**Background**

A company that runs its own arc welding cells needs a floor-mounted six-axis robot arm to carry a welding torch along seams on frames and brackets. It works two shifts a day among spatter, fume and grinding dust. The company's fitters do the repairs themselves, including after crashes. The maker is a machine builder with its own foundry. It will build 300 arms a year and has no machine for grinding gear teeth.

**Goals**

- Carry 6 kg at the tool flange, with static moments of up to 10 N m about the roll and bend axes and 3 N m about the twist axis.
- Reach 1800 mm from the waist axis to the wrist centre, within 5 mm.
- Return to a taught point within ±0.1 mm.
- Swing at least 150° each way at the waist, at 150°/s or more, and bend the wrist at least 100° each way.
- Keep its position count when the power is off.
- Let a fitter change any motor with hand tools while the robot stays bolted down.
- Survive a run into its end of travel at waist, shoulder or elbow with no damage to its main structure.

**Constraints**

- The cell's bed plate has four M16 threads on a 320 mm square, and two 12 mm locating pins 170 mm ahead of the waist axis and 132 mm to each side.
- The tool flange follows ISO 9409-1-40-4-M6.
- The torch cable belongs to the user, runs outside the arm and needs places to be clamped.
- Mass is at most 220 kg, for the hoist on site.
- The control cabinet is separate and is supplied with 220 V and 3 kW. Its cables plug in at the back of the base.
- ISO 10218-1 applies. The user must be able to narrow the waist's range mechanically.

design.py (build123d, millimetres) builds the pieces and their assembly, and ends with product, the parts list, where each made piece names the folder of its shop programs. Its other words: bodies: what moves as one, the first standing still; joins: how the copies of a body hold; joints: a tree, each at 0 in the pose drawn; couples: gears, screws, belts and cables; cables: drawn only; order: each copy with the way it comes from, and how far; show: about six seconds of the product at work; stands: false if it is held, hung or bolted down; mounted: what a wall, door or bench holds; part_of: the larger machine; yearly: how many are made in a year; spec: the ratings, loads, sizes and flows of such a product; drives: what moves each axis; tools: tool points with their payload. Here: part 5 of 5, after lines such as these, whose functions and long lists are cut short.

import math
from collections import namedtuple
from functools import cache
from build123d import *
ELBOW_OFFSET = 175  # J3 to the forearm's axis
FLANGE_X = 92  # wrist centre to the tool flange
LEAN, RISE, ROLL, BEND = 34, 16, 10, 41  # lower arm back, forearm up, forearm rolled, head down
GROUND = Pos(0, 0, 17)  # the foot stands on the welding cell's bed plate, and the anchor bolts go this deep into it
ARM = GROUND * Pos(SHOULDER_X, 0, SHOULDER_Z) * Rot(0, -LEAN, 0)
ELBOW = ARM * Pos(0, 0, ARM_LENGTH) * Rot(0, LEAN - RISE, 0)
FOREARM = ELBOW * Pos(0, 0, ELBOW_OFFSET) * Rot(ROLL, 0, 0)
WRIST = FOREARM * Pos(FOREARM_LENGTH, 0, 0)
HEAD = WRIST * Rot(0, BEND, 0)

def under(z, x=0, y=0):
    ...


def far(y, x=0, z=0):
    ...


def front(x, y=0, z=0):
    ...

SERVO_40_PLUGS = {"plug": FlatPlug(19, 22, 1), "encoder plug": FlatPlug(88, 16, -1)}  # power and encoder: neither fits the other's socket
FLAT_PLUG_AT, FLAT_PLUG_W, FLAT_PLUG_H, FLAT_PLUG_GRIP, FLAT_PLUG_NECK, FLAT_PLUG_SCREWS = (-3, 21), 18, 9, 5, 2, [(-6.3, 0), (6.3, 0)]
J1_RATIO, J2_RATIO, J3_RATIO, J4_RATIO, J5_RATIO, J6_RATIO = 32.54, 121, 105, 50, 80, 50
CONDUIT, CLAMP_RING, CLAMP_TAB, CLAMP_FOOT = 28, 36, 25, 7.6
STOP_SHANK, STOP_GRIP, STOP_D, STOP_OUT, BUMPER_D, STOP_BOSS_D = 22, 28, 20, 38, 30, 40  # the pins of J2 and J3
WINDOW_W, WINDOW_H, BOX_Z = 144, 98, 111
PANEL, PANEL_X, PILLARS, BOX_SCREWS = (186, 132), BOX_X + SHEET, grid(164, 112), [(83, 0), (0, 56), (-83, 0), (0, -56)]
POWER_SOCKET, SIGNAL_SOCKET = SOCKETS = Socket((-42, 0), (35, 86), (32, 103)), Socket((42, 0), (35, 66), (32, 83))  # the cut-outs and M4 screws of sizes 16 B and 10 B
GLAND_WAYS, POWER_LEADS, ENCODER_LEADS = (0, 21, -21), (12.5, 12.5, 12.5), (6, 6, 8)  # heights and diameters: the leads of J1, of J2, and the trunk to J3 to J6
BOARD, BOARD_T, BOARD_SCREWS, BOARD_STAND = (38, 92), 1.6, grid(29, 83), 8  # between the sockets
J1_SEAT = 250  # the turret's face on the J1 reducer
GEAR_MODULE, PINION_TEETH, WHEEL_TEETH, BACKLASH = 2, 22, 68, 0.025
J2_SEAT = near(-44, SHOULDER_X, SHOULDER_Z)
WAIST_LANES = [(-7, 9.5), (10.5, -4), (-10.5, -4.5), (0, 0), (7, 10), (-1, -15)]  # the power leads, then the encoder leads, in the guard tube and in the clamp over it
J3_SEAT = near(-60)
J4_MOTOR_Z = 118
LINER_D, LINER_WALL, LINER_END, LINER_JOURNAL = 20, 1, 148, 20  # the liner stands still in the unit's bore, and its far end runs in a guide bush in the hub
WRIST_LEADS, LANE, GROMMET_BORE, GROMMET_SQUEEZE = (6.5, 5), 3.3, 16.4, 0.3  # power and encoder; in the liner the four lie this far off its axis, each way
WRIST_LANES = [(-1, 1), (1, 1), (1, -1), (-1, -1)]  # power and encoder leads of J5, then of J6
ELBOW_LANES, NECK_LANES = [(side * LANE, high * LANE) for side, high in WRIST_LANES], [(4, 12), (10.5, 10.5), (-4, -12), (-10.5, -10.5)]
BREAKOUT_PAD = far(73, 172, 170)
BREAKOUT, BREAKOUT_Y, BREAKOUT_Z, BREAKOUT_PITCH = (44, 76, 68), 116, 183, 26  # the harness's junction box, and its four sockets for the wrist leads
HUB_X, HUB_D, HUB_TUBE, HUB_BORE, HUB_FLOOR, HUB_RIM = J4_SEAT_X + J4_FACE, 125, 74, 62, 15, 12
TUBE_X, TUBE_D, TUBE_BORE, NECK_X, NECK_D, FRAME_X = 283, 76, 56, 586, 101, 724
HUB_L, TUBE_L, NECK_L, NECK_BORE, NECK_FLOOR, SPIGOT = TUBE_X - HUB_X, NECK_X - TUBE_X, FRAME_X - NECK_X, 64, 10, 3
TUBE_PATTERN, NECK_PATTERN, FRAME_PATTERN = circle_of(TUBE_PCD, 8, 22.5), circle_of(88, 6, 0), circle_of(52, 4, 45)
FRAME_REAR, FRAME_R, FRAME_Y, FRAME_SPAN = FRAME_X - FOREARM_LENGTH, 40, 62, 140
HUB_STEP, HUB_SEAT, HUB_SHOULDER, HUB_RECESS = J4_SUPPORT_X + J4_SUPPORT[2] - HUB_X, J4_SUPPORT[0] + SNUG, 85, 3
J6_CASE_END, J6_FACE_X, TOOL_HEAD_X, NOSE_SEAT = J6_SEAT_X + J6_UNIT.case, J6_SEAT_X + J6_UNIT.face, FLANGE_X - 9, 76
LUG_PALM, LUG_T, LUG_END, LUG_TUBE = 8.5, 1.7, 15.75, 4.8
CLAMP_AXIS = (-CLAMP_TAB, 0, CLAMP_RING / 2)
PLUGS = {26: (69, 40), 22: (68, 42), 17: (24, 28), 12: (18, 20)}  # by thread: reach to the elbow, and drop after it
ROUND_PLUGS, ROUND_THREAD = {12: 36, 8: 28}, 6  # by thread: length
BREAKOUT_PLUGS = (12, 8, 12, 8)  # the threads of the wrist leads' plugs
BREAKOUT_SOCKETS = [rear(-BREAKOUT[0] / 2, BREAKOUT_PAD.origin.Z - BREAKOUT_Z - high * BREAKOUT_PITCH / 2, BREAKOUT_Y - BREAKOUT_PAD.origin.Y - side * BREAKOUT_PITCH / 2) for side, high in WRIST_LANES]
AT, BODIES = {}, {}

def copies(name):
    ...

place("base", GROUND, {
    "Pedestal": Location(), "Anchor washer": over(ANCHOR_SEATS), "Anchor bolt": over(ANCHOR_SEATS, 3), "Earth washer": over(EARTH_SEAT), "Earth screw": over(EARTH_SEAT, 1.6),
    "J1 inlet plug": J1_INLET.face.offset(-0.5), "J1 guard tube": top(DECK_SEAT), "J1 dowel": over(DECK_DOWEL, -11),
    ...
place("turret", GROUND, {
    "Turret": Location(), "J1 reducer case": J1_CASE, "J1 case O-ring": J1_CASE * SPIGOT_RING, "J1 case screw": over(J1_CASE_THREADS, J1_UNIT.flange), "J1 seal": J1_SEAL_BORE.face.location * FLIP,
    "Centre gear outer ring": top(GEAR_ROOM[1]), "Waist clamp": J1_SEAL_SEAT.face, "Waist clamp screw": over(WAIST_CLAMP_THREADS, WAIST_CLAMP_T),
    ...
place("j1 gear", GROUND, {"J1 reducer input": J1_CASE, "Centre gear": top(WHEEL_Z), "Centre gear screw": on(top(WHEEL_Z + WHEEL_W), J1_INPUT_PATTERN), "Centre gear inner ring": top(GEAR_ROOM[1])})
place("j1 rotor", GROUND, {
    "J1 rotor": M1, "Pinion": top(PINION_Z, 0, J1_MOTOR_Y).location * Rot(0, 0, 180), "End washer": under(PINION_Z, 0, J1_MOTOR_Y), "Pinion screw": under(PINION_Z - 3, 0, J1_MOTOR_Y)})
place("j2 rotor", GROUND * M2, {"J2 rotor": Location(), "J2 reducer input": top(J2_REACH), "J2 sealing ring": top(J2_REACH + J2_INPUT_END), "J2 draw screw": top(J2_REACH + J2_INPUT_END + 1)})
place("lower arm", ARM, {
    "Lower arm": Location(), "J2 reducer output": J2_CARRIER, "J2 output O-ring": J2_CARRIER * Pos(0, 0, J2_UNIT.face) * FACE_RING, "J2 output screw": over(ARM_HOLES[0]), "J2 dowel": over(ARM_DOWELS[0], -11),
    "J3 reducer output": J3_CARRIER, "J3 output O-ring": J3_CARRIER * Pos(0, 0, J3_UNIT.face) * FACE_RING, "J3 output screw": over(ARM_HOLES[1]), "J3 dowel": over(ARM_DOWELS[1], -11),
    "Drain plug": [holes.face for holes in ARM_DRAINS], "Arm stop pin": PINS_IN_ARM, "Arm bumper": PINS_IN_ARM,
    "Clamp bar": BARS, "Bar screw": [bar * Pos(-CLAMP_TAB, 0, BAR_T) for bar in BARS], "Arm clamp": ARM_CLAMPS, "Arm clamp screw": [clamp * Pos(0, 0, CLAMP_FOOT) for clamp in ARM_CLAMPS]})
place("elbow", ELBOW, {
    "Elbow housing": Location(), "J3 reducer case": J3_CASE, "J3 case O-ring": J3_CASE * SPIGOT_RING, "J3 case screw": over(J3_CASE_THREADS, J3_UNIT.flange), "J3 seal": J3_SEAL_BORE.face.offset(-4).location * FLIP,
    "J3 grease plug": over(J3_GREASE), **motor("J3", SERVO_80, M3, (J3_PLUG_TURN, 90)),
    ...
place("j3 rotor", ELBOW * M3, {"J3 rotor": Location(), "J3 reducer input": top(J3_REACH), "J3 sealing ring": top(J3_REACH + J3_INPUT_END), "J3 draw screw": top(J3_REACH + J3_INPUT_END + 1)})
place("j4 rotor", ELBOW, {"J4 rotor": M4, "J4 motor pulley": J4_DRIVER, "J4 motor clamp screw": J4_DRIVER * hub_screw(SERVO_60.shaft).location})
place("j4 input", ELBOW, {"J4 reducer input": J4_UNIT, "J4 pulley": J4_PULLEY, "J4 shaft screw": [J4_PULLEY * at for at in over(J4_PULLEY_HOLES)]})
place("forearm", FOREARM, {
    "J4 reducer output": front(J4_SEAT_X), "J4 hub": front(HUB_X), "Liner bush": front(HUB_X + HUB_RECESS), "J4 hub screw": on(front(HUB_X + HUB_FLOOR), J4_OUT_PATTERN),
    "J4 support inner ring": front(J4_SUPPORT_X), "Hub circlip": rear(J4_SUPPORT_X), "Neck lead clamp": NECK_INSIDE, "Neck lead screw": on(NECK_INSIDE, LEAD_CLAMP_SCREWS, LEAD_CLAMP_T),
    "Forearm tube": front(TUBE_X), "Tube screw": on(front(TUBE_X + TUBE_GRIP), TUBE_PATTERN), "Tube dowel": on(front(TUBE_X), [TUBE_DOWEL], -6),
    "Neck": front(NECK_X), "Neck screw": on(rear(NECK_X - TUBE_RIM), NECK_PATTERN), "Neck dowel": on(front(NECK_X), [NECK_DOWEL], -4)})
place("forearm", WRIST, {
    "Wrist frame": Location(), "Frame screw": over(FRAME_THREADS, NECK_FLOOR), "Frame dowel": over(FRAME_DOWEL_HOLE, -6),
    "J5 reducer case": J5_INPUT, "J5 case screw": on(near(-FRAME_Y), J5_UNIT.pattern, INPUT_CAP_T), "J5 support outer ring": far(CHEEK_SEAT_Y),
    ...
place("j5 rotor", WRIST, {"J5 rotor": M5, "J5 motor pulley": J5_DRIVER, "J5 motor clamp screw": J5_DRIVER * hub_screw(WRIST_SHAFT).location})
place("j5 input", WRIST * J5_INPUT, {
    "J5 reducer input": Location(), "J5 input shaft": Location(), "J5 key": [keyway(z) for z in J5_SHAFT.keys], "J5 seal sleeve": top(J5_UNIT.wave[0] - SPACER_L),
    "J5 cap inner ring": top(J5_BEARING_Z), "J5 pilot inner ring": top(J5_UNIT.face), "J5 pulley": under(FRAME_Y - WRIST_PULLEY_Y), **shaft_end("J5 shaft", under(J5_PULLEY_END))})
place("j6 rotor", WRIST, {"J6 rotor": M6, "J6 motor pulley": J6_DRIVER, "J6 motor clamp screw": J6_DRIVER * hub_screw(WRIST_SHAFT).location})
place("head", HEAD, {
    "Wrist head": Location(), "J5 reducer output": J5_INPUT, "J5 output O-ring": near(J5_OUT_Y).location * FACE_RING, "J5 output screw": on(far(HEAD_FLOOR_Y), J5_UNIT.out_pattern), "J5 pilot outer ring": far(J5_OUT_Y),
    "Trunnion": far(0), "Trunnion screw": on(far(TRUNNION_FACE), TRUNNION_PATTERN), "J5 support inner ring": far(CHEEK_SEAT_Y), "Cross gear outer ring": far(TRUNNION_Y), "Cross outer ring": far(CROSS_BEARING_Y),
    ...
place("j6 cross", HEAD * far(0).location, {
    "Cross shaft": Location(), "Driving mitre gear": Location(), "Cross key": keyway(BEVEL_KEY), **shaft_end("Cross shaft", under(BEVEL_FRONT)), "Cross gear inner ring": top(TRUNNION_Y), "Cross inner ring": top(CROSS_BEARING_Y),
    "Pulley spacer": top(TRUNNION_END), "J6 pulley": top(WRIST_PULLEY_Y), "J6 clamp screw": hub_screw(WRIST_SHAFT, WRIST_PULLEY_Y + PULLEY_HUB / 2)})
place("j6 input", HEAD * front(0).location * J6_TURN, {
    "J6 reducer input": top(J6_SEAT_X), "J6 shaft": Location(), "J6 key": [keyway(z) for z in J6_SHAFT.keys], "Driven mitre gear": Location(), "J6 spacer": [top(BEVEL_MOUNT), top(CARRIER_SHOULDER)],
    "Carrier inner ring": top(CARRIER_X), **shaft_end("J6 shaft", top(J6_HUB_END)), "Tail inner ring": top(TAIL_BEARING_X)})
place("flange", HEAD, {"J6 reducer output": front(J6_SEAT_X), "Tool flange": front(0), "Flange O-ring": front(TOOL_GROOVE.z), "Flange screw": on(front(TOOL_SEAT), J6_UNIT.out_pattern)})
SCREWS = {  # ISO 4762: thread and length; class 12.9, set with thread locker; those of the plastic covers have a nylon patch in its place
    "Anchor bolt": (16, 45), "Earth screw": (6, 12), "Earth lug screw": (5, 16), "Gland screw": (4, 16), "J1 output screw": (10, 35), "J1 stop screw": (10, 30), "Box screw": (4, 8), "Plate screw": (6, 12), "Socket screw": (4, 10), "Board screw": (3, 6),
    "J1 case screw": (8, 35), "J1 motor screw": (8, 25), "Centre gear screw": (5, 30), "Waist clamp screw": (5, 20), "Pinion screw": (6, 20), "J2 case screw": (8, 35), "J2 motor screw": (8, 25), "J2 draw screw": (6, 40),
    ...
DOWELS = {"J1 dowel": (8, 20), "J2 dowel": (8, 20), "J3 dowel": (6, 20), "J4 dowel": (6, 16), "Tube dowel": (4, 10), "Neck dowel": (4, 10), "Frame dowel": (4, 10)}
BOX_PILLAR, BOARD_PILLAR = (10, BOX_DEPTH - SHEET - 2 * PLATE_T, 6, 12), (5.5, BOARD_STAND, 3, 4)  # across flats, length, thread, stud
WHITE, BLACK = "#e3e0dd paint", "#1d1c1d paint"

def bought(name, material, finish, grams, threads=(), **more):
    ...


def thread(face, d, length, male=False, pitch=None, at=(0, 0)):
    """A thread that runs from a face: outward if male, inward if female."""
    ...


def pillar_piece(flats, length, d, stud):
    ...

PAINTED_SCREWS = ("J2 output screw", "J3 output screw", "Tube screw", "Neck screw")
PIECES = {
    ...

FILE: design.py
    **{name: bought(f"split multi-cable gland, frame size 10, three grommets with strain relief, for {leads} leads", "PA6", "black plastic", 85) for name, leads in (("Cable gland", "power"), ("Encoder gland", "encoder"))},
    "Waist clamp": bought("split multi-cable clamp, six grommets with strain relief, supplied with the harness", "PA6", "black plastic", 45),
    "Earth lug": bought("bare ring terminal 4 mm2, M5", "copper, tinned", "tin", 1.5),
    "Cell holder": bought("holder for one AA lithium cell, for soldering to a board, with two pegs", "PA6", "black plastic", 5),
    "Cell diode": bought("low-leakage Schottky diode, SMA case", "copper, tinned", "black plastic", 0.1),
    **{name: bought(f"serrated lock washer DIN 6798 A, M{d}", "spring steel", "zinc steel", 0.3) for name, d in (("Earth lug washer", 5), ("Box washer", 4))},  # those of the box bite through its coat, and earth it
    **{f"{where} clamp": bought("conduit clamp for 28 mm corrugated conduit, with a steel sleeve for its M6 screw", "PA6", "black plastic", 12) for where in ("Turret", "Arm", "Elbow")},
    "Power socket": bought("heavy-duty bulkhead socket size 16 B, modular, keyed, 6 contacts of 40 A, 8 of 16 A, 12 of 10 A and earth, 250 V, motors and brakes", "aluminium", "grey paint", 240),
    "Signal socket": bought("heavy-duty bulkhead socket size 10 B, keyed, 42 contacts and shield, encoders", "aluminium", "grey paint", 170),
    "Harness breakout": bought("junction box with cord grips, two trunks to four leads, two M12 power sockets and two M8 encoder sockets", "PA6", "black plastic", 220,
                               [thread(face, d, ROUND_THREAD, True, 1) for face, d in zip(BREAKOUT_SOCKETS, BREAKOUT_PLUGS)]),
    **{name: bought(kind, "brass", finish, 2 * d, [thread(under(0), d, ROUND_THREAD + 0.5, pitch=1)]) for name, kind, finish, d in (
        ("Breakout plug", "field-wired M12 motor connector, M-coded, U V W, earth and brake, 630 V 8 A", "black plastic", BREAKOUT_PLUGS[0]),
        ("Breakout encoder plug", "field-wired M8 plug, A-coded, 8 pins, shielded, 30 V", "grey plastic", BREAKOUT_PLUGS[1]))},
    "Box pillar": pillar_piece(*BOX_PILLAR), "Board pillar": pillar_piece(*BOARD_PILLAR), "Anchor washer": {"bought": "ISO7089 M16", "finish": "blackened steel"}, "Earth washer": {"bought": "ISO7089 M6"},
    **{f"{where} clamp nut": {"bought": "ISO7040 M6"} for where in ("Turret", "Elbow")},
    **{name: {"bought": f"ISO2338 {d}x{length}"} for name, (d, length) in DOWELS.items()},
    **{name: {"bought": f"ISO4762 M{d}x{length}", "finish": WHITE if name in PAINTED_SCREWS else "blackened steel"} for name, (d, length) in SCREWS.items()},
}
PIECES["Anchor bolt"]["hosted"] = True


def point(at, local=(0, 0, 0)):
    return tuple((at * Pos(*local)).position)


def way(at, local=(0, 0, 1)):
    return tuple(((at * Pos(*local)).position - at.position).normalized())


def hinge(name, on_body, moves, at, span=None):
    return {"name": name, "type": "hinge", "on": on_body, "moves": moves, "at": point(at), "axis": way(at), **({"range": span} if span else {})}

def spinner(name, on_body, copy):
    return hinge(name, on_body, name, AT[copy][0])


FOLD = LEAN - RISE
JOINTS = [
    hinge("j1", "base", "turret", GROUND * Pos(0, 0, J1_SEAT), [-168, 168]),
    hinge("j2", "turret", "lower arm", ARM * far(J2_SEAT.origin.Y).location, [-65 + LEAN, 155 + LEAN]),
    hinge("j3", "lower arm", "elbow", ELBOW * far(J3_SEAT.origin.Y).location, [-150 - FOLD, 78 - FOLD]),
    hinge("j4", "elbow", "forearm", FOREARM * front(HUB_X).location, [-190 - ROLL, 190 - ROLL]),
    hinge("j5", "forearm", "head", WRIST * far(0).location, [-120 - BEND, 120 - BEND]),
    hinge("j6", "head", "flange", HEAD * front(J6_CASE_END).location, [-360, 360]),
    spinner("j1 gear", "turret", "Centre gear"), spinner("j1 rotor", "turret", "J1 rotor"), spinner("j2 rotor", "turret", "J2 rotor"), spinner("j3 rotor", "elbow", "J3 rotor"),
    spinner("j4 input", "elbow", "J4 reducer input"), spinner("j4 rotor", "elbow", "J4 rotor"), hinge("j5 input", "forearm", "j5 input", AT["J5 pulley"][0]), spinner("j5 rotor", "forearm", "J5 rotor"),
    spinner("j6 input", "head", "J6 reducer input"), spinner("j6 cross", "head", "Pulley spacer"), spinner("j6 rotor", "forearm", "J6 rotor"),
]


def geared(follows, j, ratio):
    return {"follows": follows, "drive": j.lower(), "ratio": ratio, "between": [f"{j} reducer input-1", f"{j} reducer output-1"], "unit": True}


def belted(j, driven):
    return {"follows": f"{j.lower()} rotor", "drive": driven, "between": [f"{j} motor pulley-1", f"{j} pulley-1"], "belt": f"{j} belt-1"}


COUPLES = [
    geared("j1 gear", "J1", J1_RATIO), {"follows": "j1 rotor", "drive": "j1 gear", "ratio": WHEEL_TEETH / PINION_TEETH, "between": ["Pinion-1", "Centre gear-1"]},
    geared("j2 rotor", "J2", -J2_RATIO), geared("j3 rotor", "J3", J3_RATIO), geared("j4 input", "J4", -J4_RATIO), belted("J4", "j4 input"), geared("j5 input", "J5", J5_RATIO), belted("J5", "j5 input"),
    geared("j6 input", "J6", -J6_RATIO), {"follows": "j6 cross", "drive": "j6 input", "ratio": -1, "between": ["Driving mitre gear-1", "Driven mitre gear-1"]}, belted("J6", "j6 cross"),
]
# rated and peak are the lesser of motor x ratio x efficiency and the reducer's own rating
DRIVES = [{"joint": j.lower(), "by": [f"{j} motor-1", f"{j} rotor-1"], "rated": rated, "peak": peak, "speed": speed, "brake": True, **({"with": "j5"} if j == "J6" else {})}
          for j, rated, peak, speed in (("J1", 480, 1225, 172), ("J2", 620, 1850, 139), ("J3", 200, 600, 259), ("J4", 25, 56, 294), ("J5", 15, 29, 294), ("J6", 3.7, 12, 427))]

# seats of dowels, keys, seals and small bearings are drawn at their nominal size, and the tolerance classes give the interference (m6 in H7; keyways P9; shafts k5)
# the stop pins, the guard tube and the liner are pressed to a shoulder and set with retaining compound, which "press" leaves out
PRESSED = [
    ("J1 guard tube", "Pedestal"), ("Arm stop pin", "Lower arm"), ("Liner bush", "J4 hub"), ("Liner grommet", "J4 liner"),
    ("J1 dowel", "Pedestal"), ("J2 dowel", "Lower arm"), ("J3 dowel", "Lower arm"), ("J4 dowel", "Elbow housing"), ("Tube dowel", "J4 hub"), ("Neck dowel", "Neck"), ("Frame dowel", "Wrist frame"),
    ("J1 seal", "Turret"), ("J2 seal", "Turret"), ("J3 seal", "Elbow housing"), ("J4 liner", "Elbow cover"),
    ("J5 seal", "J5 input cap"), ("Cross seal", "Trunnion"), ("J6 seal", "Nose ring"), ("J5 key", "J5 input shaft"), ("Cross key", "Cross shaft"), ("J6 key", "J6 shaft"),
    ("Centre gear inner ring", "Centre gear"), ("J4 support inner ring", "J4 hub"),
    ("J5 support inner ring", "Trunnion"), ("J5 cap outer ring", "J5 input cap"), ("J5 pilot inner ring", "J5 input shaft"),
    ("Cross gear inner ring", "Cross shaft"), ("Cross inner ring", "Cross shaft"), ("Carrier outer ring", "J6 bearing carrier"), ("Tail inner ring", "J6 shaft"),
]
CLAMPED = [("J4 motor pulley", "J4 rotor"), ("J5 motor pulley", "J5 rotor"), ("J6 motor pulley", "J6 rotor"), ("J6 pulley", "Cross shaft")]
GLUED = [("J1 bumper", "J1 stop"), ("Box seal", "Pedestal"), ("Elbow seal", "J4 motor deck"), ("Wrist seal", "Wrist frame"),
         ("Cell holder", "Battery board"), ("Cell diode", "Battery board")]  # these two are soldered
JOINS = [[copy, f"{seat}-1", kind] for kind, pairs in (("press", PRESSED), ("clamp", CLAMPED), ("glue", GLUED)) for name, seat in pairs for copy in copies(name)]
JOINS += [[sleeve, pin, "press"] for sleeve, pin in zip(copies("Arm bumper"), copies("Arm stop pin"))] + [["Hub circlip-1", "J4 hub-1", "snap"]]


def fit(*names, side=1, travel=40, axis=(0, 0, 1)):
    """A step of the order: pieces, single copies or a group, brought in along the axis of the first piece named."""
    first = next(name for name in names if not name.startswith("@"))
    piece, _, number = first.rpartition("-") if first not in AT else (first, "", 1)
    groups = [name for name in names if name.startswith("@")]
    return {"put": groups or [copy for name in names for copy in (copies(name) if name in AT else [name])], "from": way(AT[piece][int(number) - 1], [side * v for v in axis]), "travel": travel}


def screws(*names):
    return [fit(name, travel=SCREWS[name][1] + 2 if name in SCREWS else 12) for name in names]


def beside_tube(name, pattern):
    """Screws that are laid in from the side of the forearm, then driven along it."""
    return [{"put": [copy], "path": [tuple(Vector(way(at)) * (SCREWS[name][1] + 2)), tuple(Vector(way(at, (*p, 0))) * 40)]} for copy, at, p in zip(copies(name), AT[name], pattern)]


def aside(name, *steps):
    return {"group": name, "steps": list(steps)}


def unit(j):
    return f"{j} reducer case", f"{j} reducer output", f"{j} reducer input"


def servo(j):
    return f"{j} motor", f"{j} brake and encoder", f"{j} rotor"


def rings(name):
    return f"{name} outer ring", f"{name} inner ring"


def stretched(name):
    """An O-ring is rolled into its groove."""
    return {"put": copies(name), "in_place": "opened"}


def cycloid_steps(j):
    return [fit(*unit(j)), stretched(f"{j} case O-ring"), fit(f"{j} output O-ring", travel=5)]


def key_step(name, k, side):
    """A key is brought along its shaft, and then pressed into the keyway."""
    at = AT[name][k - 1]
    return {"put": [f"{name}-{k}"], "path": [tuple(Vector(way(at)) * 1.6), tuple(Vector(way(at, (side, 0, 0))) * 20)]}


def plugs(j):
    return [fit(f"{j} power plug", travel=15), fit(f"{j} encoder plug", travel=15)]


def belt_step(j):
    """An endless belt is laid slack round its flanged pulley. The motor's pulley has no outer flange and slides into it; a spring balance then pulls the motor's plate along its slots while the screws are tightened."""
    return {"put": copies(f"{j} belt"), "in_place": "wound"}


def wrist_motor_steps(j, k):
    return [aside(f"{j} drive", fit(*servo(j)), fit(f"Wrist motor plate-{k}", travel=30), *screws(f"{j} motor screw"), fit(f"{j} motor pulley", travel=20), *screws(f"{j} motor clamp screw"),
                  fit(f"{j} plug", f"{j} encoder plug", travel=6), *screws(f"{j} plug screw")),
            fit(f"@{j} drive", f"{j} motor", travel=130), *screws(f"{j} plate screw"), aside(f"{j} belt", fit(f"{j} pulley"), belt_step(j)), fit(f"@{j} belt", f"{j} pulley", travel=20)]


X_AXIS = (1, 0, 0)
ORDER = [
    fit("Pedestal"), fit("J1 guard tube", side=-1, travel=180), fit("J1 dowel", travel=15), *screws("J1 inlet plug"), fit("Earth washer"), *screws("Earth screw"),
    fit("J1 stop", axis=(0, 1, 0)), *screws("J1 stop screw"), fit("J1 bumper-1", travel=10), fit("J1 bumper-2", travel=10),
    aside("turret",
          fit("Turret"), aside("J1 reducer", *cycloid_steps("J1"), fit("Centre gear"), *screws("Centre gear screw"), fit(*rings("Centre gear"), travel=15)),
          fit("@J1 reducer", "J1 reducer case", travel=110), *screws("J1 case screw"), fit("J1 seal", side=-1, travel=20)),
    fit("@turret", "Turret", travel=170), *screws("J1 output screw"), fit("Anchor washer"), *screws("Anchor bolt", "J1 grease plug"), fit("Waist clamp", travel=160), *screws("Waist clamp screw"),
    fit("J1 motor O-ring", travel=120), aside("J1 drive", fit(*servo("J1")), fit("Pinion", side=-1, travel=50), fit("End washer"), *screws("Pinion screw")), fit("@J1 drive", "J1 motor", side=-1, travel=190), *screws("J1 motor screw"), *plugs("J1"),
    fit("J2 seal", side=-1, travel=25), aside("J2 reducer", *cycloid_steps("J2")), fit("@J2 reducer", "J2 reducer case", travel=100), *screws("J2 case screw", "J2 grease plug"),
    fit(*servo("J2"), side=-1, travel=70), *screws("J2 motor screw"), fit("J2 sealing ring"), *screws("J2 draw screw"), *plugs("J2"),
    fit("Turret bracket"), *screws("Turret bracket screw"), fit("Turret clamp"), *screws("Turret clamp screw", "Turret clamp nut"),
    aside("lower arm", fit("Lower arm"), fit("J2 dowel", travel=15), fit("J3 dowel", travel=15), fit("Arm stop pin", side=-1, travel=35), fit("Arm bumper", side=-1, travel=STOP_OUT + 2)),
    fit("@lower arm", "J2 reducer case", travel=60), *screws("J2 output screw"),
    aside("elbow",
          fit("Elbow housing"), fit("J3 seal", side=-1, travel=25), aside("J3 reducer", *cycloid_steps("J3")), fit("@J3 reducer", "J3 reducer case", travel=90), *screws("J3 case screw", "J3 grease plug"),
          fit(*servo("J3"), side=-1, travel=50), *screws("J3 motor screw"), fit("J3 sealing ring", travel=45), *screws("J3 draw screw"), *plugs("J3"),
          aside("J4 reducer", fit(*unit("J4")), fit("J4 pulley", side=-1, travel=10), *screws("J4 shaft screw")), fit("@J4 reducer", "J4 reducer case", travel=150), fit("J4 case screw", travel=110),
          fit("J4 dowel", travel=12), fit("J4 housing", travel=15), *screws("J4 housing screw"), belt_step("J4"), fit("J4 motor deck", side=-1), *screws("Deck screw"),
          aside("J4 drive", fit(*servo("J4")), fit("J4 motor plate"), *screws("J4 motor screw"), fit("J4 motor pulley", travel=25), *screws("J4 motor clamp screw")),
          fit("@J4 drive", "J4 motor", side=-1, travel=40), *screws("J4 plate screw"), *plugs("J4"), fit("Elbow seal", side=-1),
          aside("cover", fit("Elbow cover"), fit("J4 liner", travel=10), fit("Liner grommet", travel=12)), fit("@cover", "Elbow cover", side=-1, travel=115), *screws("Elbow cover screw"),
          fit("Elbow lead clamp", travel=15), *screws("Elbow lead screw"),
          aside("bracket", fit("Elbow bracket"), fit("Elbow clamp"), *screws("Elbow clamp screw", "Elbow clamp nut")), fit("@bracket", "Elbow bracket", side=-1), *screws("Elbow bracket screw"),
          fit("Harness breakout"), *screws("Breakout screw"), fit("Breakout plug", "Breakout encoder plug", travel=8)),
    fit("@elbow", "J3 reducer case", side=-1, travel=60), *screws("J3 output screw", "Drain plug"), fit("Clamp bar", travel=55), *screws("Bar screw"), fit("Arm clamp", travel=55), *screws("Arm clamp screw"),
    aside("wrist",
          fit("Wrist frame"), aside("head", fit("Wrist head"), fit("J5 output O-ring", travel=6), aside("tail cap", fit("Tail cap"), stretched("Tail O-ring")), fit("@tail cap", "Tail cap", travel=12), *screws("Tail screw"),
                               fit("Head grease plug-1", travel=12), fit("Head grease plug-2", travel=12)),
          fit("@head", "Wrist head", travel=120, axis=X_AXIS),
          aside("J5 reducer",
                fit(*unit("J5")), aside("J5 shaft", fit("J5 input shaft"), fit(*rings("J5 pilot"), travel=10), fit("J5 key-1", travel=5)), fit("@J5 shaft", "J5 input shaft", travel=55), fit("J5 seal sleeve", side=-1, travel=25),
                aside("J5 cap", fit("J5 input cap"), fit(*rings("J5 cap"), travel=12), fit("J5 seal", travel=6), stretched("J5 cap O-ring")), fit("@J5 cap", "J5 input cap", side=-1, travel=25), key_step("J5 key", 2, -1)),
          fit("@J5 reducer", "J5 reducer case", side=-1, travel=40), *screws("J5 case screw", "J5 output screw"),
          aside("J6 reducer",
                fit("J6 shaft"), fit(*rings("Tail"), side=-1, travel=10), fit("J6 key-1", travel=5), fit("Driven mitre gear", travel=55), fit("J6 spacer-1", travel=35),
                aside("carrier", fit("J6 bearing carrier"), fit(*rings("Carrier"), side=-1, travel=10), stretched("Carrier O-ring"), stretched("J6 case O-ring")), fit("@carrier", "J6 bearing carrier", travel=30),
                fit("J6 spacer-2", travel=25), key_step("J6 key", 2, 1), fit(*unit("J6"), travel=20), fit("J6 shaft washer", travel=20), fit("J6 shaft screw", travel=25)),
          fit("@J6 reducer", "J6 reducer case", travel=115), aside("nose", fit("Nose ring"), fit("J6 seal", side=-1, travel=12)), fit("@nose", "Nose ring"), *screws("Nose screw"),
          aside("flange", fit("Tool flange"), stretched("Flange O-ring")), fit("@flange", "Tool flange"), *screws("Flange screw"),
          aside("trunnion",
                fit("Trunnion"), fit(*rings("J5 support"), side=-1, travel=25), stretched("Trunnion O-ring"), fit("Cross seal", travel=12),
                aside("cross shaft", fit("Cross shaft"), fit(*rings("Cross gear"), travel=50)), fit("@cross shaft", "Cross shaft", side=-1, travel=55), fit(*rings("Cross"), travel=28),
                fit("Cross key", travel=5), fit("Driving mitre gear", side=-1, travel=20), fit("Cross shaft washer", travel=8), *screws("Cross shaft screw")),
          fit("@trunnion", "Trunnion", travel=60), *screws("Trunnion screw"), fit("Pulley spacer", travel=25),
          *wrist_motor_steps("J5", 1), fit("J5 shaft washer", travel=5), *screws("J5 shaft screw"), *wrist_motor_steps("J6", 2), *screws("J6 clamp screw"),
          fit("Wrist seal-1", travel=25), fit("Wrist cover-1", travel=25), *screws("Near cover screw"), fit("Wrist seal-2", travel=25), fit("Wrist cover-2", travel=25), *screws("Far cover screw"),
          fit("Frame dowel", travel=12), fit("Neck", side=-1, travel=15), *screws("Frame screw"), fit("Neck lead clamp", travel=NECK_L), fit("Neck lead screw", travel=NECK_L), fit("Neck dowel", side=-1, travel=12)),
    aside("hub", fit("J4 hub"), fit(*rings("J4 support"), side=-1, travel=HUB_STEP + 5), fit("Hub circlip", travel=HUB_STEP), fit("Liner bush", side=-1, travel=18), fit("Tube dowel", travel=12)),
    fit("@hub", "J4 hub", travel=HUB_L), fit("J4 hub screw", travel=HUB_L + 10),
    fit("Forearm tube", travel=15), *screws("Tube screw"), fit("@wrist", "Neck", travel=15), *beside_tube("Neck screw", NECK_PATTERN),
    fit("Box seal"), fit("Gland plate"), fit("Box pillar", travel=15), fit("Cable gland", "Encoder gland"), *screws("Gland screw"), fit("Earth lug"), fit("Earth lug washer"), *screws("Earth lug screw"),
    aside("connector plate", fit("Connector plate"), fit("Power socket", "Signal socket"), *screws("Socket screw"), fit("Board pillar", travel=8),
          aside("battery board", fit("Battery board"), fit("Cell holder", travel=15), fit("Cell diode", travel=5)), fit("@battery board", "Battery board"), *screws("Board screw")),
    fit("@connector plate", "Connector plate"), *screws("Plate screw"), fit("Connector box", side=-1, travel=95), fit("Box washer"), *screws("Box screw"),
]


def along(body, frame, *points):
    return [(body, Vector(point(frame, p))) for p in points]


def lead(d, *legs, finish="black rubber"):
    """A cable along straight runs from corner to corner, each bend at 3.2 diameters or more."""
    corners, radius = [c for leg in legs for c in leg], 3.2 * d
    runs = [(b[1] - a[1]).normalized() for a, b in zip(corners, corners[1:])]
    through = [(*corners[0], runs[0])]
    for (body, p), u, v in zip(corners[1:], runs, runs[1:]):
        reach, steps = radius * math.tan(max(math.radians(u.get_angle(v)) / 2, 0.3)), math.ceil(u.get_angle(v) / 25)
        bend = Edge.make_tangent_arc(p - u * reach, u, p + v * reach) if steps > 1 else None
        through += [(body, p - u * reach, u), *((body, bend @ (k / steps), bend % (k / steps)) for k in range(1, steps)), (body, p + v * reach, v)]
    return {"d": d, "finish": finish, "through": [[body, tuple(p), tuple(u)] for body, p, u in [*through, (*corners[-1], runs[-1])]]}


def plug_end(body, name, size):
    reach, drop = PLUGS[size]
    return along(body, AT[name][0], (0, -drop, reach))


def through_waist(k, level, top_z):
    """From its socket and through its gland, in a slack loop round the pedestal's room, and up its own lane of the guard tube to the clamp on the turret; loop and lane share J1's twist."""
    side, z, lane = (1, -1)[k // 3], BOX_Z + GLAND_WAYS[k % 3], WAIST_LANES[k]
    y = -SOCKETS[k // 3].at[0]
    loop = [(-125, y, z), (-60, side * LOOP_Y, z), (LOOP_X, side * LOOP_Y, level), (LOOP_X, lane[1], level)]
    return along("base", GROUND, (SOCKET_BACK, y, z), *loop, (*lane, level)) + along("turret", GROUND, (*lane, top_z))


def wrist_lead(n):
    """From its plug on the junction box, round the belt case, through the clamp on the cover and the liner, to the clamp in the neck; its slack waves between the two twist with J4.
    It is threaded from the wrist with a bare end, and the junction box's plug is wired on last. The neck's clamp is opened to draw a motor out."""
    j, (kind, plug), (y, high), length = ("J5", "J6")[n // 2], list(SERVO_40_PLUGS.items())[n % 2], ELBOW_LANES[n], ROUND_PLUGS[BREAKOUT_PLUGS[n]]
    z, lane = ELBOW_OFFSET + high, NECK_LANES[n]
    x, y_plug, z_plug = point(WRIST.inverse() * AT[f"{j} {kind}"][0], (0, plug.way * (plug.length / 2 + FLAT_PLUG_NECK), FLAT_PLUG_H / 2))
    return lead(WRIST_LEADS[n % 2], along("elbow", AT[f"Breakout {kind}"][n // 2], (0, 0, length), (0, 0, length + 16)), along("elbow", ELBOW, (11 + y, BREAKOUT_Y - y, z), (11 + y, y, z), (LINER_END + 40, y, z)),
                along("forearm", FOREARM, *((TUBE_X + 70 * wave, y, high - 7 * (-1) ** wave) for wave in range(5)), (FRAME_X - 40, *lane)),
                along("forearm", WRIST, (FRAME_REAR + 2, *lane), *([(-148, lane[0], z_plug)] if j == "J5" else []), (x, lane[0], z_plug), (x, y_plug, z_plug)), finish=LEAD_FINISH[n % 2])


def clamped(body, clamp, side=1):
    return [body, point(clamp, CLAMP_AXIS), way(clamp, (0, side, 0))]


def hanging(body, frame, *rows):
    return [[body, point(frame, p), way(frame, u)] for p, u in rows]


SOCKET_BACK, BREAKOUT_REAR = PANEL_X + 22, BREAKOUT_PAD.origin.X - BREAKOUT[0] / 2
LOOP_X, LOOP_Y, LEAD_FINISH = 97, 93, ("black rubber", "#55565a plastic")  # the corner of the loops in the pedestal; the wrist's power and encoder leads
SLEEVE_END, SLEEVE_WAY = Vector(-146, -44, 358), Vector(-0.2, -0.8, -0.56).normalized()
CONDUIT_END = AT["Elbow clamp"][0] * Pos(*CLAMP_AXIS) * Pos(0, 12, 0)
BATTERY_PLUG = (0, 37)  # on the board


def into_sleeve(offset):
    return along("turret", GROUND, SLEEVE_END + (offset, 0, 0) - SLEEVE_WAY * (36 - 1.3 * offset), SLEEVE_END + (offset, 0, 0))


def over_barrel(d, offset, x):
    """A trunk from the conduit's end to the top of the junction box."""
    return lead(d, along("elbow", CONDUIT_END, (offset, 0, 0), (offset, 31, 0)), along("elbow", ELBOW, (x, 100, 250), (x, 100, BREAKOUT_PAD.origin.Z + BREAKOUT[1] / 2)))


# Supply: the drives, the contactors and the two-channel stop circuit are in the cabinet; a stop cuts the drives' torque and the brakes' supply, so that all brakes close.
#   Rails at the power socket: six inverter outputs, 220 V three-phase with earth; 24 V 4 A for the brakes. At the signal socket: 5 V 1 A and an RS-485 pair for each encoder.
#   Rail from the battery board: 3.6 V 1 mA, from either holder through its own diode, then through the fuse and the signal socket to all six encoders, which keep their turns while the cabinet is off.
#   J1, J2 motors: 2 kW drives, 10 A, 30 A peak; brakes 24 V 0.9 A, a relay output each; each on its own 12.5 mm lead (4 x 2.5 + 2 x 0.5 mm2).
#   J3 motor: 750 W drive, 4 A, 12 A peak; brake 0.45 A. J4: 200 W drive, 1.6 A, 5 A peak; brake 0.3 A. J5, J6: 100 W drives, 0.9 A, 2.8 A peak; brakes 0.25 A.
#   These four share the 12.5 mm trunk (4 x 0.75 + 20 x 0.3 mm2), which runs on in the sleeve and the conduit, and over the barrel to the breakout,
#   and from there a lead each: 7 mm for J3 (4 x 0.75 + 2 x 0.3 mm2), 6.5 mm for the others (6 x 0.3 mm2).
#   Contacts of the power socket: 40 A for the six phases of J1 and J2; 16 A for those of J3 and J4 and the brakes' two returns; 10 A for those of J5 and J6 and the six brakes.
#   Motor plugs: 35 A (J1, J2), 20 A (J3), 12 A (J4), 3 A (J5, J6). No power plug fits an encoder's socket.
#   Each drive limits its motor's current and trips on overload; the cabinet's breaker guards the supply.
#   Earth: a 4 mm2 lead from the power socket to the lug on the pedestal, a core in each motor's lead, and a screw on the foot for the cell's bonding conductor.
#   All leads that pass J1 or J4 are torsion cables for 360 degrees a metre: J1's 168 degrees go into 0.65 m or more between gland and waist clamp, J4's 190 into 0.66 m between the clamps on elbow cover and neck.
#   The harness is made and tested on a bench, with its contacts crimped; it is threaded down the guard tube, and the contacts are then clicked into the base's sockets.
#   Encoders: J1 and J2 on their own 6 mm shielded leads; J3 to J6 on the 8 mm shielded trunk, then a 5 mm lead each from the breakout.
CABLES = [
    lead(POWER_LEADS[0], through_waist(0, 80, 404), along("turret", GROUND, (-128, 10, 368), (-158, 11, 304), (-161, 90, 313)), plug_end("turret", "J1 power plug", 26)),
    lead(6, through_waist(3, 104, 412), along("turret", GROUND, (-112, 2, 390), (-137, 64, 380), (-137, 64, 440), (-137, 90, 464)), plug_end("turret", "J1 encoder plug", 22)),
    lead(POWER_LEADS[1], through_waist(1, 120, 380), along("turret", GROUND, (70, -6, 470), (81.2, -6, 550.8)), plug_end("turret", "J2 power plug", 26)),
    lead(6, through_waist(4, 135, 385), along("turret", GROUND, (72, 10, 450), (72, 10, 508), (72, 118, 508), (98.1, 150, 533.9)), plug_end("turret", "J2 encoder plug", 22)),
    lead(POWER_LEADS[2], through_waist(2, 60, 398), into_sleeve(-4.2)),
    lead(8, through_waist(5, 80, 381), into_sleeve(6.4)),
    {"d": 22, "finish": "#77787f plastic", "through": [*hanging("turret", GROUND, (SLEEVE_END, SLEEVE_WAY)), clamped("turret", AT["Turret clamp"][0], -1)]},
    {"d": CONDUIT, "finish": "#1c1a1b plastic", "through": [
        clamped("turret", AT["Turret clamp"][0], -1),
        *hanging("turret", GROUND, ((-64, -173, 257), (0.69, -0.56, -0.47)), ((45, -216, 220), (0.98, -0.19, 0))),
        *hanging("lower arm", GROUND, ((147, -228, 277), (0.55, 0.03, 0.84)), ((172, -197, 377), (-0.05, 0.49, 0.87))),
        *hanging("lower arm", ARM, ((-25, -157, 31), (0.22, 0.27, 0.94))), clamped("lower arm", AT["Arm clamp"][0]),
        *hanging("lower arm", ARM, ((-42, -146, 340), (0, 0, 1))), clamped("lower arm", AT["Arm clamp"][1]),
        *hanging("lower arm", ARM, ((-8, -168, 682), (0.28, -0.43, 0.86))),
        *hanging("elbow", ELBOW, ((23, -207, 77), (0.57, -0.22, 0.79)), ((121, -167, 164), (0.59, 0.73, 0.36))), clamped("elbow", AT["Elbow clamp"][0]),
        *hanging("elbow", CONDUIT_END, ((0, 0, 0), (0, 1, 0)))]},
    over_barrel(POWER_LEADS[2], 4.2, 178), over_barrel(ENCODER_LEADS[2], -6.4, 163),
    lead(7, along("elbow", ELBOW, (BREAKOUT_REAR, 118, 140), (128, 118, 140), (75, 122, 70)), along("elbow", AT["J3 power plug"][0], (0, -60, 24)), plug_end("elbow", "J3 power plug", 17)),
    lead(5, along("elbow", ELBOW, (BREAKOUT_REAR, 118, 152), (126, 118, 152), (85, 142, 100)), along("elbow", AT["J3 encoder plug"][0], (0, -55, 18)), plug_end("elbow", "J3 encoder plug", 12)),
    lead(WRIST_LEADS[0], along("elbow", ELBOW, (BREAKOUT_REAR, 110, 140), (120, 110, 140), (60, 111, J4_MOTOR_Z)), plug_end("elbow", "J4 power plug", 12)),
    lead(5, along("elbow", ELBOW, (BREAKOUT_REAR, 110, 152)), along("elbow", AT["J4 encoder plug"][0], (0, -68, 18)), plug_end("elbow", "J4 encoder plug", 12)),
    *map(wrist_lead, range(len(WRIST_LANES))),
    lead(3, along("base", AT["Battery board"][0], (*BATTERY_PLUG, BOARD_T), (*BATTERY_PLUG, 38)), along("base", GROUND, (SOCKET_BACK + 29, -34, 141), (SOCKET_BACK, -34, 141))),
    lead(4, along("base", AT["Earth lug"][0], (LUG_END, 0, LUG_TUBE / 2), (LUG_END + 34, 0, LUG_TUBE / 2)), along("base", GROUND, (SOCKET_BACK + 24, 82, 145), (SOCKET_BACK + 24, 50, 145), (SOCKET_BACK, 50, 145)), finish="#9ab52a plastic"),
]

product = {
    "name": "Six-axis arc welding arm",
    "yearly": 300,
    "pieces": PIECES,
    "bodies": BODIES,
    "joins": JOINS,
    "joints": JOINTS,
    "couples": COUPLES,
    "drives": DRIVES,
    "tools": [{"on": "Tool flange-1", "at": point(HEAD, (FLANGE_X, 0, 0)), "payload_kg": 6}],
    "cables": CABLES,
    "order": ORDER,
    "show": [
        {"move": {"j1": -35, "j2": 55, "j3": 0, "j4": -10, "j5": 10}, "seconds": 1.5},
        {"move": {"j2": 72, "j3": -8, "j5": -5}, "seconds": 0.7},
        {"move": {"j1": 0, "j2": 64, "j3": 6, "j4": 20, "j6": 180}, "seconds": 1.2, "steady": True},
        {"move": {"j1": 35, "j2": 72, "j3": -8, "j4": 50, "j6": 360}, "seconds": 1.2, "steady": True},
        {"move": {"j2": 40, "j3": -20, "j5": -45}, "seconds": 0.7},
        {"move": {"j1": 0, "j2": 0, "j3": 0, "j4": 0, "j5": 0, "j6": 0}, "seconds": 1.4}],
    "stands": False,
    "mounted": ["Pedestal-1", *copies("Anchor bolt")],
    "part_of": "welding cell",
    "spec": {"grams": 195000, "volts": 220, "watts": 3000, "mates": [["Tool flange-1", "PCD 40"]],
             "loads": [{"on": "Tool flange-1", "newtons": 180}]},  # the payload at 3 g
}
